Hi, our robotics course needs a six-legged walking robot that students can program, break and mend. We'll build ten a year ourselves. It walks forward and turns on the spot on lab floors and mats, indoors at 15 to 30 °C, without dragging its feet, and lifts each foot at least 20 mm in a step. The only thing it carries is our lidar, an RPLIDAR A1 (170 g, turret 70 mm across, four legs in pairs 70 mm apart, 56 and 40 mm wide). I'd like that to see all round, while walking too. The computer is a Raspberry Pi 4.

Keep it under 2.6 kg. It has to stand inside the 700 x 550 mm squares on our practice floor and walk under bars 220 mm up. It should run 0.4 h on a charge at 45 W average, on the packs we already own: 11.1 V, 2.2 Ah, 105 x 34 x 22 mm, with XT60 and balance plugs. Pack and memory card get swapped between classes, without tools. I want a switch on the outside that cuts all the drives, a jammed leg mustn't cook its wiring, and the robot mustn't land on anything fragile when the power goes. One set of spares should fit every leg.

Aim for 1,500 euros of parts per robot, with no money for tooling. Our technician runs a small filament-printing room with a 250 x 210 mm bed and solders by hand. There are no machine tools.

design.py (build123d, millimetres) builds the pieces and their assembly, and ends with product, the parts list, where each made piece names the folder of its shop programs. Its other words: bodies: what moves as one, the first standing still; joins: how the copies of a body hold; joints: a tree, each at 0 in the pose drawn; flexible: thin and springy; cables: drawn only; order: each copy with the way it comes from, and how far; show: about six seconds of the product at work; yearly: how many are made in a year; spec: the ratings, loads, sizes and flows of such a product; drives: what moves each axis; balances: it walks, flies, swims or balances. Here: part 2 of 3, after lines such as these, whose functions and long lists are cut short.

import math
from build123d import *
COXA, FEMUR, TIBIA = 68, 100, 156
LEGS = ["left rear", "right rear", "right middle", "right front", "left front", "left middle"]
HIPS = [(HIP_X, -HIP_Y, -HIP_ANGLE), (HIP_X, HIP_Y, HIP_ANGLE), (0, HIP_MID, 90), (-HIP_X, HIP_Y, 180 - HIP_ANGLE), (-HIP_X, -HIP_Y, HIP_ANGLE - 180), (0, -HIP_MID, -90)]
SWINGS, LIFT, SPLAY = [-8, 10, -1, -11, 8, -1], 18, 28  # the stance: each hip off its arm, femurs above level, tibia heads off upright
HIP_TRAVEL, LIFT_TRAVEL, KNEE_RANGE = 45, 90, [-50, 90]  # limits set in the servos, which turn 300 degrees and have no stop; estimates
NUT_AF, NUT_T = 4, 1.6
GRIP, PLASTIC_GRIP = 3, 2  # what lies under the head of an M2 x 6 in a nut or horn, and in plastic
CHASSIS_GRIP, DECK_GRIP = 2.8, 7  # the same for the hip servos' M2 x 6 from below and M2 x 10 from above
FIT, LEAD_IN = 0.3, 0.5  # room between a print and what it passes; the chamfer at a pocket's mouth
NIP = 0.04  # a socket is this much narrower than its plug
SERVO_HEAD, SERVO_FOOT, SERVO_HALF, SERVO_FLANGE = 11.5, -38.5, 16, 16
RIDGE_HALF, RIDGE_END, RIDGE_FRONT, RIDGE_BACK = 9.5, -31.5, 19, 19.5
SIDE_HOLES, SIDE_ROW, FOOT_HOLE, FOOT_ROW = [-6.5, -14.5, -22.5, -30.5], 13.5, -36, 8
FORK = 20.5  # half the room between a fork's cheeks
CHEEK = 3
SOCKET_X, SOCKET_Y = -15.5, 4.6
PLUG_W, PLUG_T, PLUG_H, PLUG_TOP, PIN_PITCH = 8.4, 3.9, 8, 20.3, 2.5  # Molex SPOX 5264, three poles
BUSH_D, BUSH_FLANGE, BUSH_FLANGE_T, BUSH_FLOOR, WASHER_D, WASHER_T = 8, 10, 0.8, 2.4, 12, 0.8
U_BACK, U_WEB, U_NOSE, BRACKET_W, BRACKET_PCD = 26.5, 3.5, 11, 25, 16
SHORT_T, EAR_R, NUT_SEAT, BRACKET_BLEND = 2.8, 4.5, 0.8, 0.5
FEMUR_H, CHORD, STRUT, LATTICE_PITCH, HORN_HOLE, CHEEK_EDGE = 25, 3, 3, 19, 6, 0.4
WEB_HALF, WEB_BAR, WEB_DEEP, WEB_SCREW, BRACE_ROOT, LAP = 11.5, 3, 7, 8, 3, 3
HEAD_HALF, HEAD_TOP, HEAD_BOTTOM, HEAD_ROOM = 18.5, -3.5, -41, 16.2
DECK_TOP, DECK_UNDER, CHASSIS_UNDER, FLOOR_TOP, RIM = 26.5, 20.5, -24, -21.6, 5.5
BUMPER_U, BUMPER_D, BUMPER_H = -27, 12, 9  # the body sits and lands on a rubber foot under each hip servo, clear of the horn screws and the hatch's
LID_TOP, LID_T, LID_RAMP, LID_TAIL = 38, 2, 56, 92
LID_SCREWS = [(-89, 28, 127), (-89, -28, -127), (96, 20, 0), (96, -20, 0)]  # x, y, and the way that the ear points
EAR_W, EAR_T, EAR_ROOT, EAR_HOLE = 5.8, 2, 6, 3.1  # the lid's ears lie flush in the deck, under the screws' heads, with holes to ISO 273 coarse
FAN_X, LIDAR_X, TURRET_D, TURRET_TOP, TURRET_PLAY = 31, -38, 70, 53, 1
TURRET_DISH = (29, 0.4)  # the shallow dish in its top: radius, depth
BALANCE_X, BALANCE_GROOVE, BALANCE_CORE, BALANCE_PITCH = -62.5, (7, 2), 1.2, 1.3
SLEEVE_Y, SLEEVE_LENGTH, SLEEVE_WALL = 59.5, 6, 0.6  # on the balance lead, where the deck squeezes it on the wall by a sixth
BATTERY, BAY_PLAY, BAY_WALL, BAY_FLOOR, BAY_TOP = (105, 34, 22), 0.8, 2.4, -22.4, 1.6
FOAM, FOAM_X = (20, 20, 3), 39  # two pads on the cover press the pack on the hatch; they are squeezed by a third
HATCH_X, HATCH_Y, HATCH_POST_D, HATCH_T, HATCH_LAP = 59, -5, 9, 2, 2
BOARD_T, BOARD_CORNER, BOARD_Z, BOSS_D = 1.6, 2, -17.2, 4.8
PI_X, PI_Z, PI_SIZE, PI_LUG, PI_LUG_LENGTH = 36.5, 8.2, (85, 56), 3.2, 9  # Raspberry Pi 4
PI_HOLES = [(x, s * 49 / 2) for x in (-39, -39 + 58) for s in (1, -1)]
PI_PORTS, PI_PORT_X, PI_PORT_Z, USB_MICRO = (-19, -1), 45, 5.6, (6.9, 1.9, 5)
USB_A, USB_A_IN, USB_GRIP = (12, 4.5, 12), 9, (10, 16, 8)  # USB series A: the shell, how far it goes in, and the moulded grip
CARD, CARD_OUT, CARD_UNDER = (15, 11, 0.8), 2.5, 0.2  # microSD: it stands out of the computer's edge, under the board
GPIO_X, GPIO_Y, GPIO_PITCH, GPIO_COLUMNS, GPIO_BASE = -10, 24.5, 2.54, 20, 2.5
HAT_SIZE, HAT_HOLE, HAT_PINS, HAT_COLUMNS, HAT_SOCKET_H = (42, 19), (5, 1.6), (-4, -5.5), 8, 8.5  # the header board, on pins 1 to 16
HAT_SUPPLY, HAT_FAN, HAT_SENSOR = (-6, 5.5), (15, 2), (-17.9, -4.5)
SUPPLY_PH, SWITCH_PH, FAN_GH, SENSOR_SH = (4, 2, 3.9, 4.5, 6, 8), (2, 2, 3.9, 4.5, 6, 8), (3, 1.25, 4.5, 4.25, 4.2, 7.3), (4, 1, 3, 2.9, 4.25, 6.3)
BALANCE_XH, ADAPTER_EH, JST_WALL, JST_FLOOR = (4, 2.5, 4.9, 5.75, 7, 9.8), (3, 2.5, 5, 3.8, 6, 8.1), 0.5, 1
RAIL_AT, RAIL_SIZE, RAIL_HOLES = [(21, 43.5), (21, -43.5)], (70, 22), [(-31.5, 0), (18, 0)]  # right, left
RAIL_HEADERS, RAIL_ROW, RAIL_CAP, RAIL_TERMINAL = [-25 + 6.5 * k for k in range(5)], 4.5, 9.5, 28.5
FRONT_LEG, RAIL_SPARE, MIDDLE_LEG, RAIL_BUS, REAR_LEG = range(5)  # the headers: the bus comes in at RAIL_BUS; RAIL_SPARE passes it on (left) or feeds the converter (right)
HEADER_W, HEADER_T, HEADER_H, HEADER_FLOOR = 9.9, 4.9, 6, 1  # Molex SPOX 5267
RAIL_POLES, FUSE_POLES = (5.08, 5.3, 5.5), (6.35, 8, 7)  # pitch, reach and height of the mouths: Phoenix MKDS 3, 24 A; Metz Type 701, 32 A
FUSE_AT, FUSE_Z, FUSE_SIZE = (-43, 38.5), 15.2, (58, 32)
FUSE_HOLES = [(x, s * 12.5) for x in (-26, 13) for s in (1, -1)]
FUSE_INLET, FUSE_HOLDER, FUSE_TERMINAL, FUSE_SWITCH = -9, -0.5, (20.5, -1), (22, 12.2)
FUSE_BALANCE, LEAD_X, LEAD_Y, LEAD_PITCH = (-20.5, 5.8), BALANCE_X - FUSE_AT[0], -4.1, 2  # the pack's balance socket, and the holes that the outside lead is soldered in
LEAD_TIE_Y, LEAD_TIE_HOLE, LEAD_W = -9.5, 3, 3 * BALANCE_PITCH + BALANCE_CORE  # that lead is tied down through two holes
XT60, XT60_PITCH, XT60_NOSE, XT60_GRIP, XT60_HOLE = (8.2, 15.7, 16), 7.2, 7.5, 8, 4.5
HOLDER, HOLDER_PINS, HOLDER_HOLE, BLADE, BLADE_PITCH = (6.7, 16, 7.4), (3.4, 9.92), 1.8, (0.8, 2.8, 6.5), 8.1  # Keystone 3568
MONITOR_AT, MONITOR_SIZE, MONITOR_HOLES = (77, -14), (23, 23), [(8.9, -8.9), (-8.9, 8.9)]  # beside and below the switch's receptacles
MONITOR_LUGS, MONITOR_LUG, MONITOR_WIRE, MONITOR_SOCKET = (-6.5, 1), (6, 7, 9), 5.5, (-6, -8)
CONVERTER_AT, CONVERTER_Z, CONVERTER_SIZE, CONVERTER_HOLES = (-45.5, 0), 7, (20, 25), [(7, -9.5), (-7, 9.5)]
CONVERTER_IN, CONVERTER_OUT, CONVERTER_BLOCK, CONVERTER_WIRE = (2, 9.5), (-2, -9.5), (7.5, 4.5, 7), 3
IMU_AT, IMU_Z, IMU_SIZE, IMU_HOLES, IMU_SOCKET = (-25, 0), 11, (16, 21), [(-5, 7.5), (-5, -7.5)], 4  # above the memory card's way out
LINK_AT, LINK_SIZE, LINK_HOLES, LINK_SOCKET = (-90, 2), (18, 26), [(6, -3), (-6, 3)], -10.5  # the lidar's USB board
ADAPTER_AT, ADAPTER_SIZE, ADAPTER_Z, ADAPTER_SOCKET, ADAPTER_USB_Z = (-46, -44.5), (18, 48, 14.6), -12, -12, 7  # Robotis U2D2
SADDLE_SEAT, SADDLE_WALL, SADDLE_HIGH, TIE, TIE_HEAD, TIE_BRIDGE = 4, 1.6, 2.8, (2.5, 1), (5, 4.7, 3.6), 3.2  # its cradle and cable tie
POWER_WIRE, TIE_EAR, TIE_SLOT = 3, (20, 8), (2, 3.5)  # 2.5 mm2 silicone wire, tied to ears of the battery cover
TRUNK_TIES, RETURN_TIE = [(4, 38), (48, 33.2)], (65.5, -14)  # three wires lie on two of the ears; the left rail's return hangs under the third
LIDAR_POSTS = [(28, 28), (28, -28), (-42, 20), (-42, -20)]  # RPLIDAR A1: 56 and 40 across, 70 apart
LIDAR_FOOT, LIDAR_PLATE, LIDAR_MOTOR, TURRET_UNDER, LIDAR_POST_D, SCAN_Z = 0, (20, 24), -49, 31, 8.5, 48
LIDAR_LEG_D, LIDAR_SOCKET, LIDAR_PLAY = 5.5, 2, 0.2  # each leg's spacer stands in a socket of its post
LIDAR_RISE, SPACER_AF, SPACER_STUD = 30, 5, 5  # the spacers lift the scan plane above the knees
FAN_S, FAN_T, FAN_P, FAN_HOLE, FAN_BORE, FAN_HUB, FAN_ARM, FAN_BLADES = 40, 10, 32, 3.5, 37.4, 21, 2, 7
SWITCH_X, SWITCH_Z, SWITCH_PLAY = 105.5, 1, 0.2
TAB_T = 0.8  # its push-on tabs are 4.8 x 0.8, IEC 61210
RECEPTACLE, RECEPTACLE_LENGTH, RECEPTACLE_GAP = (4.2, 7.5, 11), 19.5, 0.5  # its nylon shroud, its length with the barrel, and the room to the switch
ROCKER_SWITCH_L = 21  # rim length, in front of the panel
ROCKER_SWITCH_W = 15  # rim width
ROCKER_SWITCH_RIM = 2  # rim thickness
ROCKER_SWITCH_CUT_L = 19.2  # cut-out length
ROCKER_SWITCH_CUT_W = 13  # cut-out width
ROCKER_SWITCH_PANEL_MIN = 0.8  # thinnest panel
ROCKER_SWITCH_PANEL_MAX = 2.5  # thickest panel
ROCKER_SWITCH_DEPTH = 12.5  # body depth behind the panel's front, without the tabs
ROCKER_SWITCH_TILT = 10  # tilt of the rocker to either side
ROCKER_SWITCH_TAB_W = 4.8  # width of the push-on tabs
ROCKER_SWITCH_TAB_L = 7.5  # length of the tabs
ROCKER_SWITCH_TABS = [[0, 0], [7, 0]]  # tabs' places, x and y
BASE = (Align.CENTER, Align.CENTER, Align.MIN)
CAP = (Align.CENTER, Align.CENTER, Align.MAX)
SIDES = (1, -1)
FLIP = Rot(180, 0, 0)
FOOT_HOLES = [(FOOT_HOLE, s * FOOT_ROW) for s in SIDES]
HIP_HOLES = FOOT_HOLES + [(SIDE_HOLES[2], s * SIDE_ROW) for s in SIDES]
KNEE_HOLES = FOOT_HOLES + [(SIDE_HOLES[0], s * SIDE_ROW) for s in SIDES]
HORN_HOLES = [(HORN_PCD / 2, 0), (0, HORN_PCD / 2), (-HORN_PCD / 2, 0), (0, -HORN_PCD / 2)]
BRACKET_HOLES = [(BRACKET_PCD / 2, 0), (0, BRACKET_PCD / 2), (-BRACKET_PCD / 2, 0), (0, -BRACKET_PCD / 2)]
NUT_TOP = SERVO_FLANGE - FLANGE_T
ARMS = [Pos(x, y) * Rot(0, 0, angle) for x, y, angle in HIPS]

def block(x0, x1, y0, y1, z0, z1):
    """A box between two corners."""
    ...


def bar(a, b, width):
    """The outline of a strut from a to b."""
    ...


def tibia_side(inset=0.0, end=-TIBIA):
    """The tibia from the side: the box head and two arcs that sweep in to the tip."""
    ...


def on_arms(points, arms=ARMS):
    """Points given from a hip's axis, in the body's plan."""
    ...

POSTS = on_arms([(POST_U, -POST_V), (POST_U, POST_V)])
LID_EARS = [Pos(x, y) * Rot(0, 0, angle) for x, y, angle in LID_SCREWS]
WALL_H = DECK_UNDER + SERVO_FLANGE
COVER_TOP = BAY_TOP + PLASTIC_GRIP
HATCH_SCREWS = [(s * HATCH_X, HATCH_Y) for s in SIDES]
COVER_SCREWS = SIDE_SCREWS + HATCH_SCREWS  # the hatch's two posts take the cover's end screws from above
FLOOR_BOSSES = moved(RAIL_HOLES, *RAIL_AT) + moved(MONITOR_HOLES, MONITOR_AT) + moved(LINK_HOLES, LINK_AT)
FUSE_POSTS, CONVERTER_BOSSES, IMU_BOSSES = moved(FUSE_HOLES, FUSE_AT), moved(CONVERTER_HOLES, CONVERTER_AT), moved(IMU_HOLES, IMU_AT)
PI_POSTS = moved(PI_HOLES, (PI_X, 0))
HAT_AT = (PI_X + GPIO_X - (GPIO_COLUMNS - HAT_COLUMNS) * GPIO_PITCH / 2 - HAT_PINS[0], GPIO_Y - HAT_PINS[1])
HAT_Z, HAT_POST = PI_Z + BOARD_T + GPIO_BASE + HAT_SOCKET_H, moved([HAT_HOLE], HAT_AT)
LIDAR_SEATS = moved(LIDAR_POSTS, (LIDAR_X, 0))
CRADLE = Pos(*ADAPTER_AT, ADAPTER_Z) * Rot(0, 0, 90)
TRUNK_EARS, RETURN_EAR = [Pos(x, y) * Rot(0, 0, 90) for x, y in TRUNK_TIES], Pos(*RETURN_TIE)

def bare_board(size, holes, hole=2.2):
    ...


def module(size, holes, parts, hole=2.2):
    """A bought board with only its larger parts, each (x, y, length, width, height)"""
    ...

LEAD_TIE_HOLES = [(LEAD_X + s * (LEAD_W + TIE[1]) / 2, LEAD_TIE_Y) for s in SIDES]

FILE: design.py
def make_fuse_board():
    with BuildPart() as board:
        add(bare_board(FUSE_SIZE, FUSE_HOLES))
        with Locations(*[(FUSE_INLET, s * XT60_PITCH / 2) for s in SIDES]):
            Hole(XT60_HOLE / 2)
        with Locations((FUSE_HOLDER, 0)):
            with GridLocations(*HOLDER_PINS, 2, 2):
                Hole(HOLDER_HOLE / 2)
        with Locations(*LEAD_TIE_HOLES):
            Hole(LEAD_TIE_HOLE / 2)
    return board.part


def make_header_board():
    """Brings the computer's bare pins out to three keyed sockets, no two alike, and fuses the 5 V"""
    return bare_board(HAT_SIZE, [HAT_HOLE])


def make_fuse_holder():
    with BuildPart() as holder:
        Box(*HOLDER, align=BASE)
        with GridLocations(*HOLDER_PINS, 2, 2):
            Box(0.4, 1.4, 2.8, align=CAP)
        with Locations(*[(0, s * BLADE_PITCH / 2, HOLDER[2]) for s in SIDES]):
            Box(BLADE[0] - NIP, *BLADE[1:], align=CAP, mode=Mode.SUBTRACT)
    return holder.part


def make_fuse():
    """Mini blade, ISO 8820-3 type F."""
    with BuildPart() as fuse:
        Box(3.8, 10.9, 8.8, align=BASE)
        chamfer(fuse.edges().group_by(Axis.Z)[-1], 0.4)
        with GridLocations(0, BLADE_PITCH, 1, 2):
            Box(*BLADE, align=CAP)
    return fuse.part


def make_bus_header():
    with BuildPart() as header:
        Box(HEADER_T, HEADER_W, HEADER_H, align=BASE)
        with Locations((0, 0, HEADER_FLOOR)):
            Box(PLUG_T - NIP, PLUG_W, PLUG_H, align=BASE, mode=Mode.SUBTRACT)
    return header.part


def xt60_outline(inset=0.0):
    """Two cut corners key it."""
    with BuildSketch() as outline:
        Rectangle(XT60[0] - 2 * inset, XT60[1] - 2 * inset)
        chamfer(outline.vertices().group_by(Axis.Y)[0], 2.5 - inset / 2)
    return outline.sketch


def make_battery_socket():
    with BuildPart() as socket:
        extrude(xt60_outline(), amount=XT60[2])
        extrude(Plane.XY.offset(XT60[2]) * xt60_outline(0.8), amount=-XT60_NOSE, mode=Mode.SUBTRACT)
        with GridLocations(0, XT60_PITCH, 1, 2):
            Cylinder(XT60_HOLE / 2 - 0.1, 2 * BOARD_T, align=CAP)
    return socket.part


def make_battery_plug():
    with BuildPart() as plug:
        extrude(xt60_outline(), amount=XT60_GRIP)
        extrude(xt60_outline(0.8 - NIP / 2), amount=-XT60_NOSE)
    return plug.part


def make_lead_sleeve():
    """Stretched flat over the balance lead's four cores"""
    with BuildPart() as sleeve:
        with BuildSketch(Plane.XZ):
            SlotOverall(LEAD_W + 2 * SLEEVE_WALL, BALANCE_CORE + 2 * SLEEVE_WALL)
            SlotOverall(LEAD_W, BALANCE_CORE, mode=Mode.SUBTRACT)
        extrude(amount=SLEEVE_LENGTH / 2, both=True)
    return sleeve.part


def jst_socket(poles, pitch, ends, depth, high, mated):
    length = (poles - 1) * pitch + ends
    with BuildPart() as socket:
        Box(length, depth, high, align=BASE)
        with Locations((0, 0, JST_FLOOR)):
            Box(length - 2 * JST_WALL, depth - 2 * JST_WALL - NIP, mated, align=BASE, mode=Mode.SUBTRACT)
            Box(pitch + FIT, depth, mated, align=(Align.CENTER, Align.MIN, Align.MIN), mode=Mode.SUBTRACT)  # keyway
    return socket.part


def jst_plug(poles, pitch, ends, depth, high, mated):
    """Drawn where it stands in its socket."""
    with BuildPart() as plug:
        with Locations((0, 0, JST_FLOOR)):
            Box((poles - 1) * pitch + ends - 2 * JST_WALL, depth - 2 * JST_WALL, mated - JST_FLOOR, align=BASE)
            Box(pitch, depth / 2, high - JST_FLOOR, align=(Align.CENTER, Align.MIN, Align.MIN))  # key
    return plug.part


def make_battery():
    with BuildPart() as pack:
        Box(*BATTERY, align=BASE)
        fillet(pack.edges().filter_by(Axis.X), 2)
    return pack.part


def make_battery_pad():
    with BuildPart() as pad:
        Box(*FOAM, align=CAP)
    return pad.part


def make_power_monitor():
    return module(MONITOR_SIZE, MONITOR_HOLES, [(x, 0, *MONITOR_LUG) for x in MONITOR_LUGS] + [(2, 8, 5, 3, 1.1), (*MONITOR_SOCKET, 6, 3, 4)])


def make_converter():
    return module(CONVERTER_SIZE, CONVERTER_HOLES, [(-3, 0, 10, 10, 5), (6, 0, 4, 4, 1), (*CONVERTER_IN, *CONVERTER_BLOCK), (*CONVERTER_OUT, *CONVERTER_BLOCK)])


def make_inertial_sensor():
    return module(IMU_SIZE, IMU_HOLES, [(0, 0, 4, 4, 1)] + [(IMU_SIZE[0] / 2 - 2, s * IMU_SOCKET, 4, 6, 3) for s in SIDES])


def make_lidar_usb_board():
    with BuildPart() as board:
        add(module(LINK_SIZE, LINK_HOLES, [(0, 0, 5, 5, 1), (0, 10, 8, 6, 3), (0, LINK_SOCKET, 14, 5, 3)]))
        with Locations((0, LINK_SIZE[1] / 2, BOARD_T + 1.5)):
            Box(USB_MICRO[0], 2 * USB_MICRO[2], USB_MICRO[1] - NIP, mode=Mode.SUBTRACT)
    return board.part


ADAPTER_PORT = Pos(0, ADAPTER_SOCKET, ADAPTER_SIZE[2] - ADAPTER_EH[4]) * Rot(0, 0, 90)


def make_bus_adapter():
    """Its three-pin TTL port is a JST B3B-EH-A header, flush in a window of the case"""
    poles, pitch, ends, depth, high, _ = ADAPTER_EH
    with BuildPart() as adapter:
        Box(*ADAPTER_SIZE, align=BASE)
        fillet(adapter.edges().filter_by(Axis.Z), 2)
        with Locations(ADAPTER_PORT):
            Box((poles - 1) * pitch + ends + 2 * FIT, depth + 2 * FIT, high, align=BASE, mode=Mode.SUBTRACT)
            add(jst_socket(*ADAPTER_EH))
        with Locations((0, -ADAPTER_SIZE[1] / 2, ADAPTER_USB_Z)):
            Box(USB_MICRO[0], 2 * USB_MICRO[2], USB_MICRO[1] - NIP, mode=Mode.SUBTRACT)
    return adapter.part


def cable_tie(width, under, over):
    """Closed round what lies under and over z = 0, with its head on top and its tail cut off."""
    strap, thick = TIE
    with BuildPart() as tie:
        with BuildSketch(Plane.XZ):
            with Locations((0, (over - under) / 2)):
                RectangleRounded(width + 2 * thick, over + under + 2 * thick, thick)
                Rectangle(width, over + under, mode=Mode.SUBTRACT)
        extrude(amount=strap / 2, both=True)
        with Locations((0, 0, over)):
            Box(*TIE_HEAD, align=BASE)
            with Locations((0, 0, thick)):
                Box(2 * thick, strap + 0.6, TIE_HEAD[2], align=BASE, mode=Mode.SUBTRACT)  # the ratchet's slot
            Box(thick, strap, TIE_HEAD[2], align=BASE)  # the tail in it
    return tie.part


def make_computer():
    chips = [(-13, 4.5, 15, 15, 8), (3, 4.5, 10, 15, 1.2), (-31, 13, 11, 13, 1.6), (17, -4, 8, 8, 1)]
    sockets = [(-31.3, -25.5, 9, 7.4, 3.2), (-16.5, -25.5, 7, 7.4, 3), (-3, -25.5, 7, 7.4, 3), (11.5, -22, 7, 14, 6), (34.3, 17.75, 21.4, 16, 13.5)]
    with BuildPart() as computer:
        add(module(PI_SIZE, PI_HOLES, chips + sockets + [(PI_PORT_X - 8.75, y, 17.5, 13.2, 16) for y in PI_PORTS] + [(GPIO_X, GPIO_Y, GPIO_COLUMNS * GPIO_PITCH, 5, GPIO_BASE)], 2.7))
        with Locations(*[(PI_PORT_X, y, PI_PORT_Z + z) for y in PI_PORTS for z in (0, 8.5)]):
            Box(2 * USB_A_IN, USB_A[0], USB_A[1] - NIP, mode=Mode.SUBTRACT)
        with BuildSketch(Plane.XY.offset(BOARD_T + GPIO_BASE)):
            with Locations((GPIO_X, GPIO_Y)):
                with GridLocations(GPIO_PITCH, GPIO_PITCH, GPIO_COLUMNS, 2):
                    Rectangle(0.64, 0.64)
        extrude(amount=6)
        card_end = CARD[0] - CARD_OUT - PI_SIZE[0] / 2
        add(block(1.5 - PI_SIZE[0] / 2, card_end + 0.5, -CARD[1] / 2 - 0.5, CARD[1] / 2 + 0.5, -1.4, 0))  # the memory card's slot
        with Locations((card_end - CARD[0] / 2, 0, -CARD_UNDER)):
            Box(CARD[0], CARD[1] - NIP, CARD[2], align=CAP, mode=Mode.SUBTRACT)
    return computer.part


def make_memory_card():
    with BuildPart() as card:
        Box(*CARD, align=CAP)
    return card.part


def make_header_socket():
    with BuildPart() as socket:
        Box(HAT_COLUMNS * GPIO_PITCH, 5, HAT_SOCKET_H, align=CAP)
        with Locations((0, 0, -HAT_SOCKET_H)):
            with GridLocations(GPIO_PITCH, GPIO_PITCH, HAT_COLUMNS, 2):
                Box(0.64, 0.64 - NIP, 7, align=BASE, mode=Mode.SUBTRACT)
    return socket.part


USB_NECK = USB_A[2] - USB_A_IN
USB_TAIL = (USB_NECK + USB_GRIP[0] / 2, USB_GRIP[1] / 2, 0)


def make_usb_a_plug():
    """Angled: it goes in along -x and its cable leaves along y."""
    with BuildPart() as plug:
        with Locations((USB_TAIL[0], 0)):
            Box(*USB_GRIP)
        fillet(plug.edges().filter_by(Axis.Y), 1.5)
        add(block(-USB_A_IN, USB_NECK, -USB_A[0] / 2, USB_A[0] / 2, -USB_A[1] / 2, USB_A[1] / 2))
    return plug.part


def make_micro_usb_plug():
    with BuildPart() as plug:
        add(block(-5, 5, 0, 14, -3, 3))
        fillet(plug.edges().filter_by(Axis.Y), 1.5)
        add(block(-USB_MICRO[0] / 2, USB_MICRO[0] / 2, -USB_MICRO[2], 0, -USB_MICRO[1] / 2, USB_MICRO[1] / 2))
    return plug.part


def teardrop(radius, nose):
    """The outline round the lidar's turret and its motor."""
    with BuildSketch() as outline:
        Circle(radius)
        with Locations((LIDAR_MOTOR, 0)):
            Circle(nose)
        lean = math.asin((radius - nose) / -LIDAR_MOTOR)
        half = [(x - r * math.sin(lean), r * math.cos(lean)) for x, r in ((LIDAR_MOTOR, nose), (0, radius))]
        Polygon(*[(x, -y) for x, y in half], *half[::-1], align=None)
    return outline.sketch


def make_lidar_base():
    """Plate on four legs, with the motor and the board underneath; pulley and belt are drawn as part of it"""
    under, top = LIDAR_PLATE
    with BuildPart() as base:
        with BuildSketch(Plane.XY.offset(under)):
            add(teardrop(TURRET_D / 2, 12))
            for x, y in LIDAR_POSTS:
                add(bar((x * 0.7, y * 0.7), (x, y), 6))
                with Locations((x, y)):
                    Circle(3)
        extrude(amount=top - under)
        with Locations(*[(x, y, LIDAR_FOOT) for x, y in LIDAR_POSTS]):
            Cylinder(LIDAR_LEG_D / 2, under - LIDAR_FOOT, align=BASE)
            Cylinder(2.5 / 2, 6, align=BASE, mode=Mode.SUBTRACT)
        with Locations((0, 0, top)):
            Cylinder(25, TURRET_UNDER - top - 0.5, align=BASE)
            Cylinder(10, TURRET_UNDER - top + 4, align=BASE)
        with Locations((LIDAR_MOTOR, 0, under)):
            Cylinder(12, 16, align=CAP)
            Cylinder(6, TURRET_UNDER + 3 - under, align=BASE)
        with BuildSketch(Plane.XY.offset(TURRET_UNDER + 1.2)):
            add(teardrop(TURRET_D / 2 - 0.3, 7.3))
            add(teardrop(TURRET_D / 2 - 1.8, 5.8), mode=Mode.SUBTRACT)
        extrude(amount=1.5)
        add(block(-20, 20, -20, 20, under - 3, under))
        add(block(-13, 1, -20, -15, under - 6, under))
    return base.part


def make_lidar_turret():
    r = TURRET_D / 2
    with BuildPart() as turret:
        with BuildSketch(Plane.XZ) as section:
            Polygon((0, TURRET_UNDER + 4), (10.03, TURRET_UNDER + 4), (10.03, TURRET_UNDER), (r, TURRET_UNDER), (r, TURRET_UNDER + 1), (r - 2, TURRET_UNDER + 1),
                    (r - 2, TURRET_UNDER + 3), (r, TURRET_UNDER + 3), (r, TURRET_TOP), (0, TURRET_TOP), align=None)
            fillet(section.vertices().group_by(Axis.Y)[-1].sort_by(Axis.X)[-1], 1.5)
        revolve(axis=Axis.Z)
        with Locations((0, 0, TURRET_TOP)):
            Cone(TURRET_DISH[0] - 1, TURRET_DISH[0], TURRET_DISH[1], align=CAP, mode=Mode.SUBTRACT)
        with BuildSketch(Plane.XZ.offset(-r)):
            with Locations((-13, SCAN_Z - 1), (13, SCAN_Z - 1)):
                Circle(3.5)  # laser and lens, on the far side
        extrude(amount=7, mode=Mode.SUBTRACT)
    return turret.part


def make_lidar_spacer():
    """Its stud goes into the lidar's leg, and the screw from below into its foot"""
    with BuildPart() as spacer:
        with BuildSketch():
            RegularPolygon(SPACER_AF / 2, 6, major_radius=False, rotation=30)
        extrude(amount=LIDAR_RISE)
        Cylinder(2.5 / 2, 6, align=BASE, mode=Mode.SUBTRACT)
        with Locations((0, 0, LIDAR_RISE)):
            Cylinder(2.5 / 2, SPACER_STUD, align=BASE)
    return spacer.part


def make_fan_frame():
    with BuildPart() as frame:
        with BuildSketch():
            RectangleRounded(FAN_S, FAN_S, 3.4)
            Circle(FAN_BORE / 2, mode=Mode.SUBTRACT)
            with GridLocations(FAN_P, FAN_P, 2, 2):
                Circle(FAN_HOLE / 2, mode=Mode.SUBTRACT)
        extrude(amount=FAN_T)
        with BuildSketch():
            Circle(FAN_HUB / 2)
            with PolarLocations((FAN_BORE + FAN_HUB) / 4, 3, 90):
                Rectangle((FAN_BORE - FAN_HUB) / 2 + 2, 3.8)
        extrude(amount=FAN_ARM)
    return frame.part


def make_fan_rotor():
    low, high = FAN_ARM + 0.4, FAN_T - 0.5
    with BuildPart() as rotor:
        with Locations((0, 0, (low + high) / 2)):
            Cylinder(FAN_HUB / 2, high - low)
            with PolarLocations((FAN_BORE + FAN_HUB) / 4 - 1, FAN_BLADES):
                Box((FAN_BORE - FAN_HUB) / 2, 9, 0.8, rotation=(38, 0, 0))
    return rotor.part


def make_rocker_switch_housing():
    with BuildPart() as housing:
        with Locations((0, 0, ROCKER_SWITCH_RIM / 2)):
            Box(ROCKER_SWITCH_L, ROCKER_SWITCH_W, ROCKER_SWITCH_RIM)
        fillet(housing.edges().filter_by(Axis.Z), 1)
        chamfer(housing.faces().sort_by(Axis.Z)[-1].edges(), 0.5)
        with Locations((0, 0, -ROCKER_SWITCH_DEPTH / 2)):
            Box(ROCKER_SWITCH_CUT_L - 0.3, ROCKER_SWITCH_CUT_W - 0.3, ROCKER_SWITCH_DEPTH)
        with BuildSketch(Plane.XZ):  # snap wedges at both ends; their slopes take every panel thickness
            end = ROCKER_SWITCH_CUT_L / 2 - 0.2
            Polygon((end, -ROCKER_SWITCH_PANEL_MIN), (end + 0.75, -ROCKER_SWITCH_PANEL_MAX - 0.4), (end, -ROCKER_SWITCH_DEPTH * 0.65), align=None)
            mirror(about=Plane.YZ)
        extrude(amount=ROCKER_SWITCH_CUT_W * 0.22, both=True)
        with Locations((0, 0, -2.5 - ROCKER_SWITCH_L / 10)):  # well for the rocker
            Box(ROCKER_SWITCH_CUT_L - 2.3, ROCKER_SWITCH_CUT_W - 1.7, ROCKER_SWITCH_L, align=(Align.CENTER, Align.CENTER, Align.MIN), mode=Mode.SUBTRACT)
        with Locations(Location((0, 0, ROCKER_SWITCH_RIM / 2), (90, 0, 0))):
            Cylinder(0.65, ROCKER_SWITCH_CUT_W - 0.8, mode=Mode.SUBTRACT)  # the rocker's pivots snap in here
        with Locations(*[(x, y, -ROCKER_SWITCH_DEPTH - ROCKER_SWITCH_TAB_L / 2) for x, y in ROCKER_SWITCH_TABS]):
            Box(0.8, ROCKER_SWITCH_TAB_W, ROCKER_SWITCH_TAB_L)
        with Locations(*[Location((x, y, -ROCKER_SWITCH_DEPTH - ROCKER_SWITCH_TAB_L * 0.6), (0, 90, 0)) for x, y in ROCKER_SWITCH_TABS]):
            Cylinder(ROCKER_SWITCH_TAB_W / 7, 2, mode=Mode.SUBTRACT)
    return housing.part


def make_rocker_switch_rocker():
    r, slope = ROCKER_SWITCH_CUT_L / 2 - 1.3, math.tan(math.radians(ROCKER_SWITCH_TILT))
    top = ROCKER_SWITCH_RIM / 2 + 0.3  # height of the V's bottom above the pivot
    with BuildPart() as level:
        with BuildSketch(Plane.XZ):
            Circle(r)
            Polygon((0, top), (r, top + r * slope), (r, -2), (-r, -2), (-r, top + r * slope), align=None, mode=Mode.INTERSECT)
        extrude(amount=ROCKER_SWITCH_CUT_W / 2 - 1, both=True)
        with Locations(Location((0, 0, 0), (90, 0, 0))):
            Cylinder(0.6, ROCKER_SWITCH_CUT_W - 0.9)
        with BuildSketch(Plane(Location((0.55 * r, 0, top + 0.55 * r * slope), (0, -ROCKER_SWITCH_TILT, 0)))):
            Rectangle(r * 0.4, 0.6)  # I: on
        extrude(amount=-0.2, mode=Mode.SUBTRACT)
        with BuildSketch(Plane(Location((-0.55 * r, 0, top + 0.55 * r * slope), (0, ROCKER_SWITCH_TILT, 0)))):
            Circle(r * 0.2)  # O: off
            Circle(r * 0.2 - 0.5, mode=Mode.SUBTRACT)
        extrude(amount=-0.2, mode=Mode.SUBTRACT)
    with BuildPart() as rocker:
        with Locations(Location((0, 0, ROCKER_SWITCH_RIM / 2), (0, -ROCKER_SWITCH_TILT, 0))):
            add(level.part)
    return rocker.part


def make_switch_receptacle():
    """Its mouth lies on z = 0; the shroud covers tab and crimp, and the wire leaves toward -z"""
    with BuildPart() as receptacle:
        Box(*RECEPTACLE, align=CAP)
        fillet(receptacle.edges().filter_by(Axis.Z), 1)
        Cylinder(RECEPTACLE[0] / 2 - 0.2, RECEPTACLE_LENGTH, align=CAP)
        Box(TAB_T - NIP, ROCKER_SWITCH_TAB_W + FIT, ROCKER_SWITCH_TAB_L, align=CAP, mode=Mode.SUBTRACT)
    return receptacle.part


# ---------------------------------------------------------------- where everything stands, in the order of assembly
KNEE_RISE = FEMUR * math.sin(math.radians(LIFT))
RIDE = -(Rot(0, 0, SPLAY) * tibia_side()).bounding_box().min.Y - KNEE_RISE  # all six tips are on the floor
BODY = Pos(0, 0, RIDE)
COXAS = [BODY * arm * Rot(0, 0, swing) for arm, swing in zip(ARMS, SWINGS)]
FEMURS = [coxa * Pos(COXA, 0, 0) * Rot(0, -LIFT, 0) for coxa in COXAS]
TIBIAS = [femur * Pos(FEMUR, 0, 0) * Rot(0, LIFT - SPLAY, 0) for femur in FEMURS]
ACROSS = Rot(-90, 0, 0)
WALLS = BODY * Pos(0, 0, DECK_UNDER - WALL_H / 2)
RAILS = [BODY * Pos(*at, BOARD_Z) for at in RAIL_AT]
FUSE, MONITOR, LINK = BODY * Pos(*FUSE_AT, FUSE_Z + BOARD_T) * FLIP, BODY * Pos(*MONITOR_AT, BOARD_Z), BODY * Pos(*LINK_AT, BOARD_Z) * Rot(0, 0, 180)
CONVERTER, IMU, HAT = BODY * Pos(*CONVERTER_AT, CONVERTER_Z), BODY * Pos(*IMU_AT, IMU_Z), BODY * Pos(*HAT_AT, HAT_Z)
ADAPTER, PI, LIDAR = BODY * CRADLE, BODY * Pos(PI_X, 0, PI_Z), BODY * Pos(LIDAR_X, 0, LIDAR_RISE)
FAN = BODY * Pos(FAN_X, 0, LID_TOP - LID_T - FAN_T)
SWITCH = BODY * Plane((SWITCH_X, 0, SWITCH_Z), x_dir=(0, 1, 0), z_dir=(1, 0, 0)).location
ROCKER = SWITCH * Pos(0, 0, ROCKER_SWITCH_RIM / 2)
SWITCHED_ON = ROCKER * Rot(0, 2 * ROCKER_SWITCH_TILT, 0) * Pos(0, 0, -ROCKER_SWITCH_RIM / 2)
RECEPTACLES = [SWITCH * Pos(x, y, -ROCKER_SWITCH_DEPTH - RECEPTACLE_GAP) for x, y in ROCKER_SWITCH_TABS]
INLET = FUSE * Pos(FUSE_INLET, 0, BOARD_T)
RAIL_PLUGS = [[rail * Pos(x, RAIL_ROW, BOARD_T + HEADER_FLOOR + PLUG_H) for x in RAIL_HEADERS] for rail in RAILS]
ADAPTER_PLUG = ADAPTER * ADAPTER_PORT
USB_PLUGS = [PI * Pos(PI_PORT_X, PI_PORTS[0], PI_PORT_Z) * FLIP, PI * Pos(PI_PORT_X, PI_PORTS[1], PI_PORT_Z)]
MICRO_PLUGS = [ADAPTER * Pos(0, -ADAPTER_SIZE[1] / 2, ADAPTER_USB_Z) * FLIP, LINK * Pos(0, LINK_SIZE[1] / 2, BOARD_T + 1.5)]
BALANCE_PLUG, BALANCE_SOCKET = BODY * Pos(-42, 72, -2) * Rot(0, 0, -90), FUSE * Pos(*FUSE_BALANCE, BOARD_T)
LEAD_TIE, SLEEVE = FUSE * Pos(LEAD_X, LEAD_TIE_Y), BODY * Pos(BALANCE_X, SLEEVE_Y, DECK_UNDER + BALANCE_GROOVE[1] / 2)
SUPPLY_SOCKET, FAN_SOCKET, SENSOR_SOCKET = HAT * Pos(*HAT_SUPPLY, BOARD_T), HAT * Pos(*HAT_FAN, BOARD_T), HAT * Pos(*HAT_SENSOR, BOARD_T) * Rot(0, 0, -90)
SWITCH_SOCKET = FUSE * Pos(*FUSE_SWITCH, BOARD_T)
X, Y, Z = Vector(1, 0, 0), Vector(0, 1, 0), Vector(0, 0, 1)
PLACES, BODIES, JOINS, JOINTS, DRIVES = {}, {"frame": []}, [], [], []


def point(place, *at):
    return [round(v, 3) for v in (place * Pos(*at)).position]


def heading(place, way):
    return [round(v, 5) for v in (place * Pos(way)).position - place.position]


def copy(piece, body, place):
    """Sets down one more copy of a piece, and gives its name."""
    PLACES.setdefault(piece, []).append(place)
    BODIES.setdefault(body, []).append(f"{piece}-{len(PLACES[piece])}")
    return BODIES[body][-1]


def step(names, place, way, travel):
    return {"put": names, "from": heading(place, way), "travel": travel}


def put(piece, body, places, way=Z, travel=20, join=None):
    """Sets down copies that each come from their own direction `way`; those that come from one side share a step. join: (the copy they hold in, how)."""
    sides = {}
    for place in places:
        name = copy(piece, body, place)
        sides.setdefault(tuple(round(v, 3) for v in heading(place, way)), step([], place, way, travel))["put"].append(name)
        if join:
            JOINS.append([name, *join])
    return list(sides.values())


def group(name, steps, place, way, travel):
    return [{"group": name, "steps": steps}, step(["@" + name], place, way, travel)]


def servo(joint, on, moves, case, case_body, horn, horn_body, holes, axis, travel):
    """A servo with the nuts in its flanges, and the joint that it drives."""
    unit = [copy("Servo case", case_body, case), copy("Servo horn", horn_body, horn)]
    JOINTS.append({"name": joint, "type": "hinge", "on": on, "moves": moves, "at": point(case, 0, 0, 0), "axis": axis, "range": travel})
    DRIVES.append({"joint": joint, "by": unit, "rated": 0.3, "peak": 1.5, "speed": 354, "brake": False})  # at 12 V: a fifth of stall, stall, no load
    nuts = [case * face * Pos(x, y, NUT_TOP - NUT_T) * Rot(0, 0, 180 if x == FOOT_HOLE else math.copysign(90, y)) for face in (Pos(), FLIP) for x, y in holes]
    return unit[0], [{"put": unit}, *put("Flange nut", case_body, nuts, X, 8)]


def flange_screws(case, holes, seat, faces=(Pos(), FLIP)):
    return [case * face * Pos(x, y, seat) for face in faces for x, y in holes]


def horn_screws(body, horn):
    return put("Horn screw, nylon patch", body, [horn * Pos(x, y, FORK + CHEEK) for x, y in HORN_HOLES])


def idler(body, case):
    back = case * FLIP * Pos(0, 0, RIDGE_BACK)
    return put("Idler bush", body, [back]) + put("Idler screw, nylon patch", body, [back * Pos(0, 0, BUSH_FLOOR)])


def washer(body, case, way):
    return put("Idler washer", body, [case * FLIP * Pos(0, 0, RIDGE_BACK)], way, 30)


def plugs(body, case, name, sides=SIDES):
    return put("Bus plug", body, [case * FLIP * Pos(SOCKET_X, s * SOCKET_Y, PLUG_TOP) for s in sides], join=(name, "press"))

def leg(k):
    """One leg is built aside, from the coxa's brackets outward, then stood on its arm of the chassis."""
    name, coxa, femur, tibia = LEGS[k], COXAS[k], FEMURS[k], TIBIAS[k]
    c, f, t = (f"{name} {link}" for link in ("coxa", "femur", "tibia"))
    hip, lift, knee = BODY * ARMS[k] * FLIP, coxa * Pos(COXA, 0, 0) * ACROSS, tibia * Rot(0, -90, 0) * ACROSS
    hip_horn, lift_horn, knee_horn = coxa * FLIP, femur * ACROSS, femur * Pos(FEMUR, 0, 0) * ACROSS
    hip_name, hip_steps = servo(f"{name} hip", "frame", c, hip, "frame", hip_horn, c, HIP_HOLES, [0, 0, 1], [-HIP_TRAVEL - SWINGS[k], HIP_TRAVEL - SWINGS[k]])
    lift_name, lift_steps = servo(f"{name} lift", c, f, lift, c, lift_horn, f, FOOT_HOLES, heading(coxa, -Y), [-LIFT_TRAVEL - LIFT, LIFT_TRAVEL - LIFT])
    knee_name, knee_steps = servo(f"{name} knee", f, t, knee, t, knee_horn, f, KNEE_HOLES, heading(coxa, -Y), KNEE_RANGE)
    bolts = [coxa * Plane.YZ.location * Pos(y, z) for y, z in BRACKET_HOLES]
    steps = [{"put": [copy("U bracket", c, coxa)]}, *put("Short bracket", c, [coxa * Pos(U_BACK, 0, 0)], X)]
    steps += put("Bracket nut", c, [bolt * Pos(0, 0, U_BACK + NUT_SEAT) for bolt in bolts])
    steps += put("Bracket screw, nylon patch", c, [bolt * Pos(0, 0, U_BACK - U_WEB) * FLIP for bolt in bolts], travel=40)
    steps += group(f"{name} lift servo", lift_steps, coxa, X, 20) + put("Flange screw, nylon patch", c, flange_screws(lift, FOOT_HOLES, SERVO_FLANGE + GRIP))
    steps += group(f"{name} hip servo", hip_steps, coxa, -X, 40) + horn_screws(c, hip_horn) + washer("frame", hip, Y) + idler("frame", hip)
    steps += put("Femur horn half", f, [femur], Y, 35) + horn_screws(f, lift_horn)
    lower = [{"put": [copy("Tibia", t, tibia)]}, *group(f"{name} knee servo", knee_steps, tibia, Z, 45), *put("Flange screw, nylon patch", t, flange_screws(knee, KNEE_HOLES, HEAD_HALF))]
    steps += group(f"{name} lower leg", lower, tibia, -Y, 50) + horn_screws(f, knee_horn)
    steps += plugs("frame", hip, hip_name) + plugs(c, lift, lift_name) + plugs(t, knee, knee_name, [-1]) + washer(c, lift, Z) + washer(t, knee, Z)
    steps += put("Femur idler half", f, [femur], -Y, 35)
    steps += put("Web screw", f, [femur * Pos(FEMUR / 2 + s * WEB_SCREW, 0, 0) * face * Pos(0, 0, FEMUR_H / 2) for face in (Pos(), FLIP) for s in SIDES])
    steps += idler(c, lift) + idler(t, knee)
    return group(f"{name} leg", steps, BODY, Z, 60) + put("Flange screw, nylon patch", "frame", flange_screws(hip, HIP_HOLES, SERVO_FLANGE + CHASSIS_GRIP, [Pos()]))


def on_body(piece, points, z, face=Pos(), travel=20):
    return put(piece, "frame", [BODY * Pos(x, y, z) * face for x, y in points], travel=travel)


def ties(piece, places, *held):
    names = [copy(piece, "frame", place) for place in places]
    JOINS.extend([name, other, "tie"] for name in names for other in held)
    return [{"put": [name], "in_place": "tied"} for name in names]


def rail(k):
    board = copy("Connector rail", "frame", RAILS[k])
    headers = put("Bus header", "frame", [RAILS[k] * Pos(x, RAIL_ROW, BOARD_T) for x in RAIL_HEADERS], join=(board, "solder"))
    return group(board, [{"put": [board]}, *headers], BODY, Z, 40)


# Leads are laid as their plugs go on. The battery's two plugs come with the pack, and the fan's goes on as the lid is lowered;
# each stands as a step of its own
ORDER = [{"put": [copy("Chassis", "frame", BODY)]}]
ORDER += put("Hatch insert", "frame", [BODY * Pos(x, y, CHASSIS_UNDER) * FLIP for x, y in HATCH_SCREWS], join=("Chassis-1", "press"))
ORDER += rail(0) + rail(1) + put("Power monitor", "frame", [MONITOR], travel=40) + put("Lidar USB board", "frame", [LINK], travel=40)
ORDER += on_body("Board screw", FLOOR_BOSSES, BOARD_Z + BOARD_T, travel=40)
ORDER += put("Bus adapter", "frame", [ADAPTER], travel=40) + ties("Cable tie", [ADAPTER], "Bus adapter-1", "Chassis-1")
ORDER += put("Micro USB plug", "frame", MICRO_PLUGS[:1], Y, 6, ("Bus adapter-1", "press")) + put("Adapter plug", "frame", [ADAPTER_PLUG], join=("Bus adapter-1", "press"))
ORDER += put("Micro USB plug", "frame", MICRO_PLUGS[1:], Y, 6, ("Lidar USB board-1", "press"))
COVER = [{"put": [copy("Battery cover", "frame", BODY)]}]
COVER += put("Battery pad", "frame", [BODY * Pos(s * FOAM_X, 0, BAY_TOP) for s in SIDES], -Z, join=("Battery cover-1", "glue"))  # by their own adhesive
ORDER += group("battery cover", COVER, BODY, Z, 20) + on_body("Board screw", COVER_SCREWS, COVER_TOP)
ORDER += put("Converter", "frame", [CONVERTER]) + on_body("Board screw", CONVERTER_BOSSES, CONVERTER_Z + BOARD_T)
ORDER += put("Inertial sensor", "frame", [IMU]) + on_body("Board screw", IMU_BOSSES, IMU_Z + BOARD_T)
for k in range(len(LEGS)):
    ORDER += leg(k)
for k, place in enumerate(RAIL_PLUGS[0] + RAIL_PLUGS[1]):
    ORDER += put("Bus plug", "frame", [place], travel=40, join=(f"Bus header-{k + 1}", "press"))
FUSED = [{"put": [copy("Fuse board", "frame", FUSE)]}]
for piece, place in (("Battery socket", INLET), ("Fuse holder", FUSE * Pos(FUSE_HOLDER, 0, BOARD_T)), ("Switch socket", SWITCH_SOCKET), ("Balance socket", BALANCE_SOCKET)):
    FUSED += put(piece, "frame", [place], join=("Fuse board-1", "solder"))
FUSED += put("Switch plug", "frame", [SWITCH_SOCKET], join=("Switch socket-1", "press")) + ties("Balance lead tie", [LEAD_TIE], "Fuse board-1")
ORDER += group("fuse board", FUSED, BODY, Z, 40) + on_body("Board screw", FUSE_POSTS, FUSE_Z + BOARD_T)
ORDER += ties("Trunk tie", [BODY * ear * Pos(0, 0, COVER_TOP) for ear in TRUNK_EARS], "Battery cover-1")
ORDER += ties("Return tie", [BODY * RETURN_EAR * Pos(0, 0, BAY_TOP) * FLIP], "Battery cover-1")
ORDER += put("Computer", "frame", [PI], travel=30) + on_body("Computer screw", PI_POSTS, PI_Z + BOARD_T, travel=30)
ORDER += put("USB plug", "frame", USB_PLUGS, X, 10, ("Computer-1", "press"))
HAT_SOCKETS = {"Supply": SUPPLY_SOCKET, "Fan": FAN_SOCKET, "Sensor": SENSOR_SOCKET}
HATTED = [{"put": [copy("Header board", "frame", HAT)]}, *put("Header socket", "frame", [HAT * Pos(*HAT_PINS)], -Z, join=("Header board-1", "solder"))]
for name, place in HAT_SOCKETS.items():
    HATTED += put(f"{name} socket", "frame", [place], join=("Header board-1", "solder"))
ORDER += group("header board", HATTED, BODY, Z, 20) + on_body("Board screw", HAT_POST, HAT_Z + BOARD_T)
JOINS.append(["Header socket-1", "Computer-1", "press"])
for turn in (Pos(), Rot(0, 180, 0), Rot(0, 0, 180), FLIP):
    ORDER += [step([copy("Side wall", "frame", WALLS * turn)], BODY, Z, 50)]
ORDER += put("Front wall", "frame", [WALLS], travel=50) + put("Rear wall", "frame", [WALLS], travel=50)
ORDER += put("Lead sleeve", "frame", [SLEEVE]) + put("Balance plug", "frame", [BALANCE_PLUG], travel=40)
DECKED = [{"put": [copy("Deck", "frame", BODY)]}, *put("Lid insert", "frame", [BODY * ear * Pos(0, 0, DECK_TOP - EAR_T) for ear in LID_EARS], join=("Deck-1", "press"))]
ORDER += group("deck", DECKED, BODY, Z, 50) + on_body("Deck screw, nylon patch", on_arms(HIP_HOLES), SERVO_FLANGE + DECK_GRIP)
ORDER += on_body("Wall screw", POSTS, DECK_UNDER + PLASTIC_GRIP) + on_body("Wall screw", POSTS, -SERVO_FLANGE - PLASTIC_GRIP, FLIP)
# The switch is wired outside, on its lead's slack, and then snapped in
SWITCHED = [{"put": [copy("Switch housing", "frame", SWITCH), copy("Switch rocker", "rocker", SWITCHED_ON)]}]
SWITCHED += put("Switch receptacle", "frame", RECEPTACLES, -Z, 10, ("Switch housing-1", "press"))
ORDER += group("main switch", SWITCHED, BODY, X, 40)
JOINS.append(["Switch housing-1", "Rear wall-1", "snap"])
RAISED = [{"put": [copy("Lidar base", "frame", LIDAR), copy("Lidar turret", "turret", LIDAR)]}]
RAISED += put("Lidar spacer", "frame", [BODY * Pos(x, y, LIDAR_FOOT) for x, y in LIDAR_SEATS], -Z, 10)
ORDER += group("lidar", RAISED, BODY, Z, 40)
ORDER += on_body("Lidar screw, nylon patch", LIDAR_SEATS, LIDAR_FOOT - PLASTIC_GRIP, FLIP, 35)
for name, place in HAT_SOCKETS.items():
    ORDER += put(f"{name} plug", "frame", [place], join=(f"{name} socket-1", "press"))
FAN_SCREWS = [(FAN_X + x * FAN_P / 2, y * FAN_P / 2) for x in SIDES for y in SIDES]
UPPER = [{"put": [copy("Lid", "frame", BODY)]}, step([copy("Fan frame", "frame", FAN), copy("Fan rotor", "fan rotor", FAN)], BODY, -Z, 30)]
UPPER += put("Fan nut", "frame", [BODY * Pos(x, y, LID_TOP - LID_T - FAN_T) * FLIP for x, y in FAN_SCREWS]) + on_body("Fan screw", FAN_SCREWS, LID_TOP)
ORDER += group("lid", UPPER, BODY, Z, 50) + on_body("Lid screw", [(x, y) for x, y, _ in LID_SCREWS], DECK_TOP)
# From below, through the hatch, as in service
ORDER += put("Rubber foot", "frame", [BODY * arm * Pos(BUMPER_U, 0, CHASSIS_UNDER) for arm in ARMS], -Z, join=("Chassis-1", "glue"))
CARD_IN = CARD[0] - CARD_OUT
ORDER += [{"put": [copy("Memory card", "frame", PI * Pos(CARD_IN - (PI_SIZE[0] + CARD[0]) / 2, 0, -CARD_UNDER))], "path": [[-CARD_IN, 0, 0], [0, 0, -40]]}]
JOINS.append(["Memory card-1", "Computer-1", "press"])
ORDER += put("Fuse", "frame", [FUSE * Pos(FUSE_HOLDER, 0, BOARD_T + HOLDER[2])], travel=45, join=("Fuse holder-1", "press"))
ORDER += put("Battery", "frame", [BODY * Pos(0, 0, BAY_FLOOR)], -Z, 40)
ORDER += put("Balance plug", "frame", [BALANCE_SOCKET], travel=45, join=("Balance socket-1", "press"))
ORDER += put("Battery plug", "frame", [INLET * Pos(0, 0, XT60[2])], travel=40, join=("Battery socket-1", "press"))
ORDER += put("Battery hatch", "frame", [BODY], -Z) + on_body("Hatch screw", HATCH_SCREWS, CHASSIS_UNDER - HATCH_T, FLIP)

JOINTS += [
    {"name": "lidar scan", "type": "hinge", "on": "frame", "moves": "turret", "at": point(LIDAR, 0, 0, TURRET_UNDER), "axis": [0, 0, 1]},
    {"name": "fan", "type": "hinge", "on": "frame", "moves": "fan rotor", "at": point(FAN, 0, 0, FAN_ARM), "axis": [0, 0, 1]},
    {"name": "main switch", "type": "hinge", "on": "frame", "moves": "rocker", "at": point(ROCKER, 0, 0, 0), "axis": heading(SWITCH, Y),
        "range": [-2 * ROCKER_SWITCH_TILT, 0], "holds_by": ["Switch rocker-1", "Switch housing-1"]},
]
DRIVES += [
    {"joint": "lidar scan", "by": ["Lidar base-1", "Lidar turret-1"], "rated": 0.004, "peak": 0.015, "speed": 1980},
    {"joint": "fan", "by": ["Fan frame-1", "Fan rotor-1"], "rated": 0.0005, "peak": 0.001, "speed": 36000},
]

# ---------------------------------------------------------------- cables
CORE, RIBBON, USB_WIRE = 1.3, 1.4, 3  # a servo lead's core and the pitch of its cores; USB cable
INK, RED, PALE = "black rubber", "#c0202a plastic", "white plastic"
THREE = [INK] * 3  # ground, supply, data: from -y to +y on every bus plug, so some leads lie with a twist
NONE, FLAT, UPRIGHT = Vector(), Y * RIBBON, Z * RIBBON


def way(body, place, *stops):
    """Stops of a cable on one body, each (point, direction) or (point, direction, step from one core to the next)."""
    return [(body, place, Vector(at), Vector(to).normalized(), Vector(*across) if across else NONE) for at, to, *across in stops]


def inside(*stops):
    return way("frame", BODY, *stops)


def leaves(place, across=Y * PIN_PITCH, body="frame", at=NONE):
    return way(body, place, (at, Z, across))


def enters(place, across=Y * PIN_PITCH, body="frame", at=NONE):
    return way(body, place, (at, -Z, across))


def cable(d, cores, stops):
    return [{"d": d, "finish": finish, "through": [[body, point(place, *(at + across * (k - (len(cores) - 1) / 2))), heading(place, to)] for body, place, at, to,
        across in stops]} for k, finish in enumerate(cores)]


def hip_lead(k):
    """From the hip servo, in through the deck's tunnel, to the rail on its side; the right front one runs round the fuse board."""
    x, y, _ = HIPS[k]
    s, headers = math.copysign(1, y), RAIL_PLUGS[y < 0]
    row = s * RAIL_AT[0][1] + RAIL_ROW
    stops = way("frame", BODY * ARMS[k], ((SOCKET_X, -SOCKET_Y, PLUG_TOP), Z, Y * PIN_PITCH), ((-20.2, -3.9, 25), -X, Y * 2.1),
                ((-31, -0.4, 21.7), (-1, 0.1, -0.2), FLAT), ((-39, 0, 19.8), (-1, 0, -0.3), FLAT))
    if x > 0:
        stops += inside(((75, s * 36, 17), (-1, s * 0.1, -0.1), FLAT), ((52, s * 44, 16), (-1, s * 0.2, -0.05), FLAT), ((30, row, 12), (-1, 0, -0.6), FLAT)) + enters(headers[REAR_LEG])
    elif x < 0 < y:
        stops += inside(((-75.5, 23.5, 14.5), (0.6, -1, -0.1), (-1.2, -0.7, 0)), ((-64, 18.5, 14), X, -FLAT), ((-14, 19.5, 15), X, -FLAT), ((-4.7, 29, 16), Y, X * RIBBON),
                        ((-4.5, 42, 14.5), (0, 1, -0.4), X * RIBBON), ((-4, row, 5), -Z, (1.1, 1.1, 0))) + enters(headers[FRONT_LEG])
    elif x < 0:
        stops += inside(((-75, -32.5, 16.5), (1, 0.2, -0.1), (0, -0.7, 1.2)), ((-55, -34, 16), X, (0, 0.7, 1.2)), ((-30, -37, 16), X, FLAT), ((-12, row, 13), (1, 0, -0.5), FLAT)) + enters(headers[FRONT_LEG])
    else:
        stops += inside(((6, s * 50, 13), (0.4, -s * 0.6, -0.8), (-s * 1.1, 0.8, -s * 0.7))) + enters(headers[MIDDLE_LEG])
    return cable(CORE, THREE, stops)


def lift_lead(k):
    """From the hip servo over the hip's axis, down through the U bracket's window and round to the lift servo's back."""
    stops = way("frame", BODY * ARMS[k], ((SOCKET_X, SOCKET_Y, PLUG_TOP), Z, Y * PIN_PITCH))
    stops += way(f"{LEGS[k]} coxa", COXAS[k],
                 ((-4, 3.5, 31.5), (1, -0.1, 0.1), FLAT), ((8, 1.5, 29.3), (1, -0.15, -0.5), FLAT), ((16.3, 0.6, 22), (1, 0, -1), FLAT),
                 ((23.5, 0.4, 17.8), (1, -0.1, -0.2), (0.1, 1.2, 0.7)), ((31, -8, 17.8), (0, -1, -0.05), (0.7, 0, 1.2)),
                 ((26.5, -16.5, 15.2), (-0.7, -0.6, -0.6), (0.1, -1.1, 0.9)), ((22.8, -19.5, 6), (0.1, -0.3, -1), (0.7, -1.1, 0.4)),
                 ((30, -22.5, 0.3), (1, -0.1, 0), (0, -0.5, 1.3)), ((47, -25.5, 4.2), (1, -0.05, 0.1), Z * 2),
                 ((COXA + SOCKET_X, -PLUG_TOP, SOCKET_Y), Y, Z * PIN_PITCH))
    return cable(CORE, THREE, stops)


def knee_lead(k):
    """A slack loop under the lift axis, woven through the idler cheek's lattice, and a slack loop to the knee servo."""
    weave = [((18.5, -24.6, -1.2), (1, 0.7, 0.4)), ((31, -18.2, 0), (1, 0, 0)), ((40.5, -22, 0), (1, -0.7, 0))]
    weave += [((FEMUR / 2, -25.8, -0.8), X)] + [((FEMUR - x, y, z), (dx, -dy, -dz)) for (x, y, z), (dx, dy, dz) in weave[::-1]]
    stops = way(f"{LEGS[k]} coxa", COXAS[k], ((COXA + SOCKET_X, -PLUG_TOP, -SOCKET_Y), -Y, Z * PIN_PITCH), ((56, -30, -13), (0.7, -0.3, -0.7), (0.5, -0.9, 0.9)))
    stops += way(f"{LEGS[k]} femur", FEMURS[k], ((5, -30, -12), (1, 0.25, 0.65), (-0.4, -0.7, 1.1)), *[(at, to, UPRIGHT) for at, to in weave])
    stops += way(f"{LEGS[k]} tibia", TIBIAS[k], ((-6, -38, -14), (0.8, -0.1, -0.6), (0.7, 0, 1.5)), ((SOCKET_Y, -PLUG_TOP, SOCKET_X), Y, -X * PIN_PITCH))
    return cable(CORE, THREE, stops)


def terminal(place, at, poles, pole):
    """The mouth of a screw terminal that faces +x, so many pitches from its middle, in the body's frame."""
    pitch, reach, high = poles
    return (BODY.inverse() * place * Pos(*at) * Pos(reach, pole * pitch, BOARD_T + high)).position


def trunk(k):
    """One of the three supply wires, from its own pole of the fuse board over both ears: -1 lies inboard, 1 outboard."""
    (x0, y0), (x1, y1), across, z = *TRUNK_TIES, k * POWER_WIRE, COVER_TOP + POWER_WIRE / 2
    return inside((terminal(FUSE, FUSE_TERMINAL, FUSE_POLES, -k), X), ((x0 - 3, y0 + across, z), X), ((x0 + 2, y0 + across, z), X),
                  ((HAT_POST[0][0], y0 + 1.6 + 1.05 * across, z), X), ((x1 - 2, y1 + across, z), X), ((x1 + 3, y1 + across, z), X))


def lug(k, side):
    """Where a wire leaves one of the monitor's two lugs, toward +y or -y."""
    return Vector(MONITOR_AT[0] + MONITOR_LUGS[k], MONITOR_AT[1] + side * MONITOR_LUG[1] / 2, BOARD_Z + BOARD_T + MONITOR_WIRE)


def clamp(block_at, side):
    """The mouth of one of the converter's two terminals."""
    return Vector(*CONVERTER_AT, CONVERTER_Z + BOARD_T + CONVERTER_WIRE) + Vector(*block_at) + Y * side * CONVERTER_BLOCK[1] / 2


def balance_pins(plug):
    """JST XH, the same on both balance plugs: pin 1 is the pack's minus, and each further pin is one cell higher."""
    return enters(plug, X * BALANCE_XH[1], at=Z * BALANCE_XH[5])


PACK_END = -BATTERY[0] / 2
RIGHT_PLUS, RIGHT_MINUS, LEFT_PLUS, LEFT_MINUS = (terminal(rail, (RAIL_TERMINAL, 0), RAIL_POLES, pole) for rail in RAILS for pole in (-0.5, 0.5))
INLET_TOP = INLET * Pos(0, 0, XT60[2] + XT60_GRIP)
CABLES = [core for k in range(len(LEGS)) for core in hip_lead(k) + lift_lead(k) + knee_lead(k)]
# The pack's leads lie in the well and enter the XT60 from below, minus and plus
CABLES += cable(POWER_WIRE, [INK], inside(((PACK_END, 7, -4), -X), ((-62.5, 17, -6.5), (-0.1, 1, -0.5)), ((-59.5, 35.5, -18.5), (1, 1, 0)))
                + enters(INLET_TOP, at=-Y * XT60_PITCH / 2))
CABLES += cable(POWER_WIRE, [RED], inside(((PACK_END, 7, -8), -X), ((-61.5, 15.5, -12.5), (0, 1, -0.7)), ((-57.5, 27, -18), (0.7, 1, 0)))
                + enters(INLET_TOP, at=Y * XT60_PITCH / 2))
# Plus: fuse board to monitor, and monitor to each rail
CABLES += cable(POWER_WIRE, [RED], trunk(0) + inside(((66.5, 26.5, -2.5), (0.6, -0.7, -0.5)), ((70.5, 6, -9.6), (0, -1, -0.1)), (lug(0, 1), -Y)))
CABLES += cable(POWER_WIRE, [RED], inside((lug(1, 1), Y), ((78, 20, -11), Y), (RIGHT_PLUS, -X)))
CABLES += cable(POWER_WIRE, [RED], inside((lug(1, -1), -Y), ((78, -27, -10.1), -Y), (LEFT_PLUS, -X)))
# Minus: each rail has a return and a pole of its own
RETURN_AT = Vector(*RETURN_TIE, BAY_TOP - POWER_WIRE / 2)
CABLES += cable(POWER_WIRE, [INK], trunk(1) + inside(((61, 35.8, 6.1), X), ((71.8, 41.3, -2.6), (0, 0.55, -0.85)), ((61, 46.6, -11.1), -X), (RIGHT_MINUS, -X)))
CABLES += cable(POWER_WIRE, [INK], trunk(-1) + inside(((61.5, 26, 3.8), (1, -1, -0.25)), ((65.4, 15, 1.3), (0.03, -1, -0.15)), (RETURN_AT + Y * 10, -Y), (RETURN_AT - Y * 4, -Y),
                                                      ((66.5, -27.5, -2.5), (0.1, -1, -0.5)), (LEFT_MINUS, -X)))
# Fuse board to the main switch and back: along the floor, then in a loop that lets the switch come out of the wall with its receptacles
SWITCH_PAIR = leaves(SWITCH_SOCKET, X * SWITCH_PH[1], at=Z * SWITCH_PH[5]) + inside(
    ((-20.8, 26.8, -3), (0.05, 0.15, -1), X * RIBBON), ((-17.5, 31, -10.5), (0.6, 0.7, -0.5), (1.1, -0.9, 0)), ((-9, 34.7, -12.5), X, (0, -0.9, -1.1)),
    ((8, 29, -16), (1, -0.15, -0.2), -UPRIGHT), ((50, 27, -19), X, -UPRIGHT),
    ((76, 24, -19), (1, -0.1, 0), -UPRIGHT), ((85.5, 21, -8), Z, X * RIBBON), ((78, 18, 3), -X, UPRIGHT))
SWITCH_ENDS = [inside(((67.6, 12.2, 1.9), (0, -1, -0.1))), inside(((68.5, 11.5, 4.2), (-0.3, -1, 0)), ((67.8, 5, 3), (0, -1, -0.3)))]
for core, end, receptacle in zip(cable(CORE, [INK, INK], SWITCH_PAIR), SWITCH_ENDS, RECEPTACLES[::-1]):
    CABLES.append({**core, "through": core["through"] + cable(CORE, [INK], end + leaves(receptacle, at=-Z * RECEPTACLE_LENGTH))[0]["through"]})
# The pack's balance lead plugs into the fuse board
BALANCE_CORES, BALANCE_FLAT = [INK, RED, RED, PALE], X * BALANCE_PITCH
CABLES += cable(BALANCE_CORE, BALANCE_CORES, inside(
    ((PACK_END, 8, -19), -X, -Y * BALANCE_PITCH), ((-61, 8, -19), -X, -Y * BALANCE_PITCH), ((-68, 8.5, -12), (-0.1, 0.2, 1), (0.5, -1.2, 0.2)),
    ((-66.5, 15, -2), (0.3, 1, 0.3), (1.3, -0.3, -0.2)), ((-62.5, 26, -1.5), (0.1, 1, 0), X * 1.5),
) + balance_pins(BALANCE_SOCKET))
# Behind four resettable fuses it goes on to the plug that hangs outside, for checking the cells: flat on the board's back, under its tie, and through the sleeve
LEAD_UNDER = -Z * BALANCE_CORE / 2
CABLES += cable(BALANCE_CORE, BALANCE_CORES, way("frame", FUSE, (Vector(LEAD_X, LEAD_Y) + LEAD_UNDER, -Y, X * LEAD_PITCH))
                + way("frame", LEAD_TIE, *[(LEAD_UNDER + Y * s * TIE[0] / 2, -Y, BALANCE_FLAT) for s in SIDES])
                + way("frame", SLEEVE, *[(-Y * s * SLEEVE_LENGTH / 2, Y, BALANCE_FLAT) for s in SIDES])
                + inside(((-54, 76, 21), (1, 0.1, -0.2), (0.2, -0.5, 1.2))) + balance_pins(BALANCE_PLUG))
# Servo bus: adapter to the left rail, by a Robotis X3P convertible lead (JST EH to Molex SPOX), and left rail to the right, under the computer
CABLES += cable(CORE, THREE, leaves(ADAPTER_PLUG, -X * ADAPTER_EH[1], at=Z * ADAPTER_EH[5]) + inside(
    ((-26, -45, 12), X, (0, 1.2, -0.7)), ((-8, -46, 4), (1, -0.1, -0.3), FLAT), ((8, -47, 1.8), (1, 0.15, 0), FLAT), ((15, -42, -0.8), (0.4, 0.5, -1), (-0.6, 1.6, 0.5)),
) + enters(RAIL_PLUGS[1][RAIL_BUS]))
CABLES += cable(CORE, THREE, leaves(RAIL_PLUGS[0][RAIL_BUS]) + inside(
    ((13.5, 39, -0.3), (-0.2, -1, 0), (-1.2, 0.3, 0.7)), ((12.3, 31, 1), (-0.1, -1, 0.4), -X * RIBBON), ((11, 20, 4.7), -Y, -X * RIBBON), ((7, -22, 4.7), -Y, -X * RIBBON),
    ((4, -35, 2), (-0.2, -1, -0.8), (-1.1, 0.8, -0.6)),
) + enters(RAIL_PLUGS[1][RAIL_SPARE]))
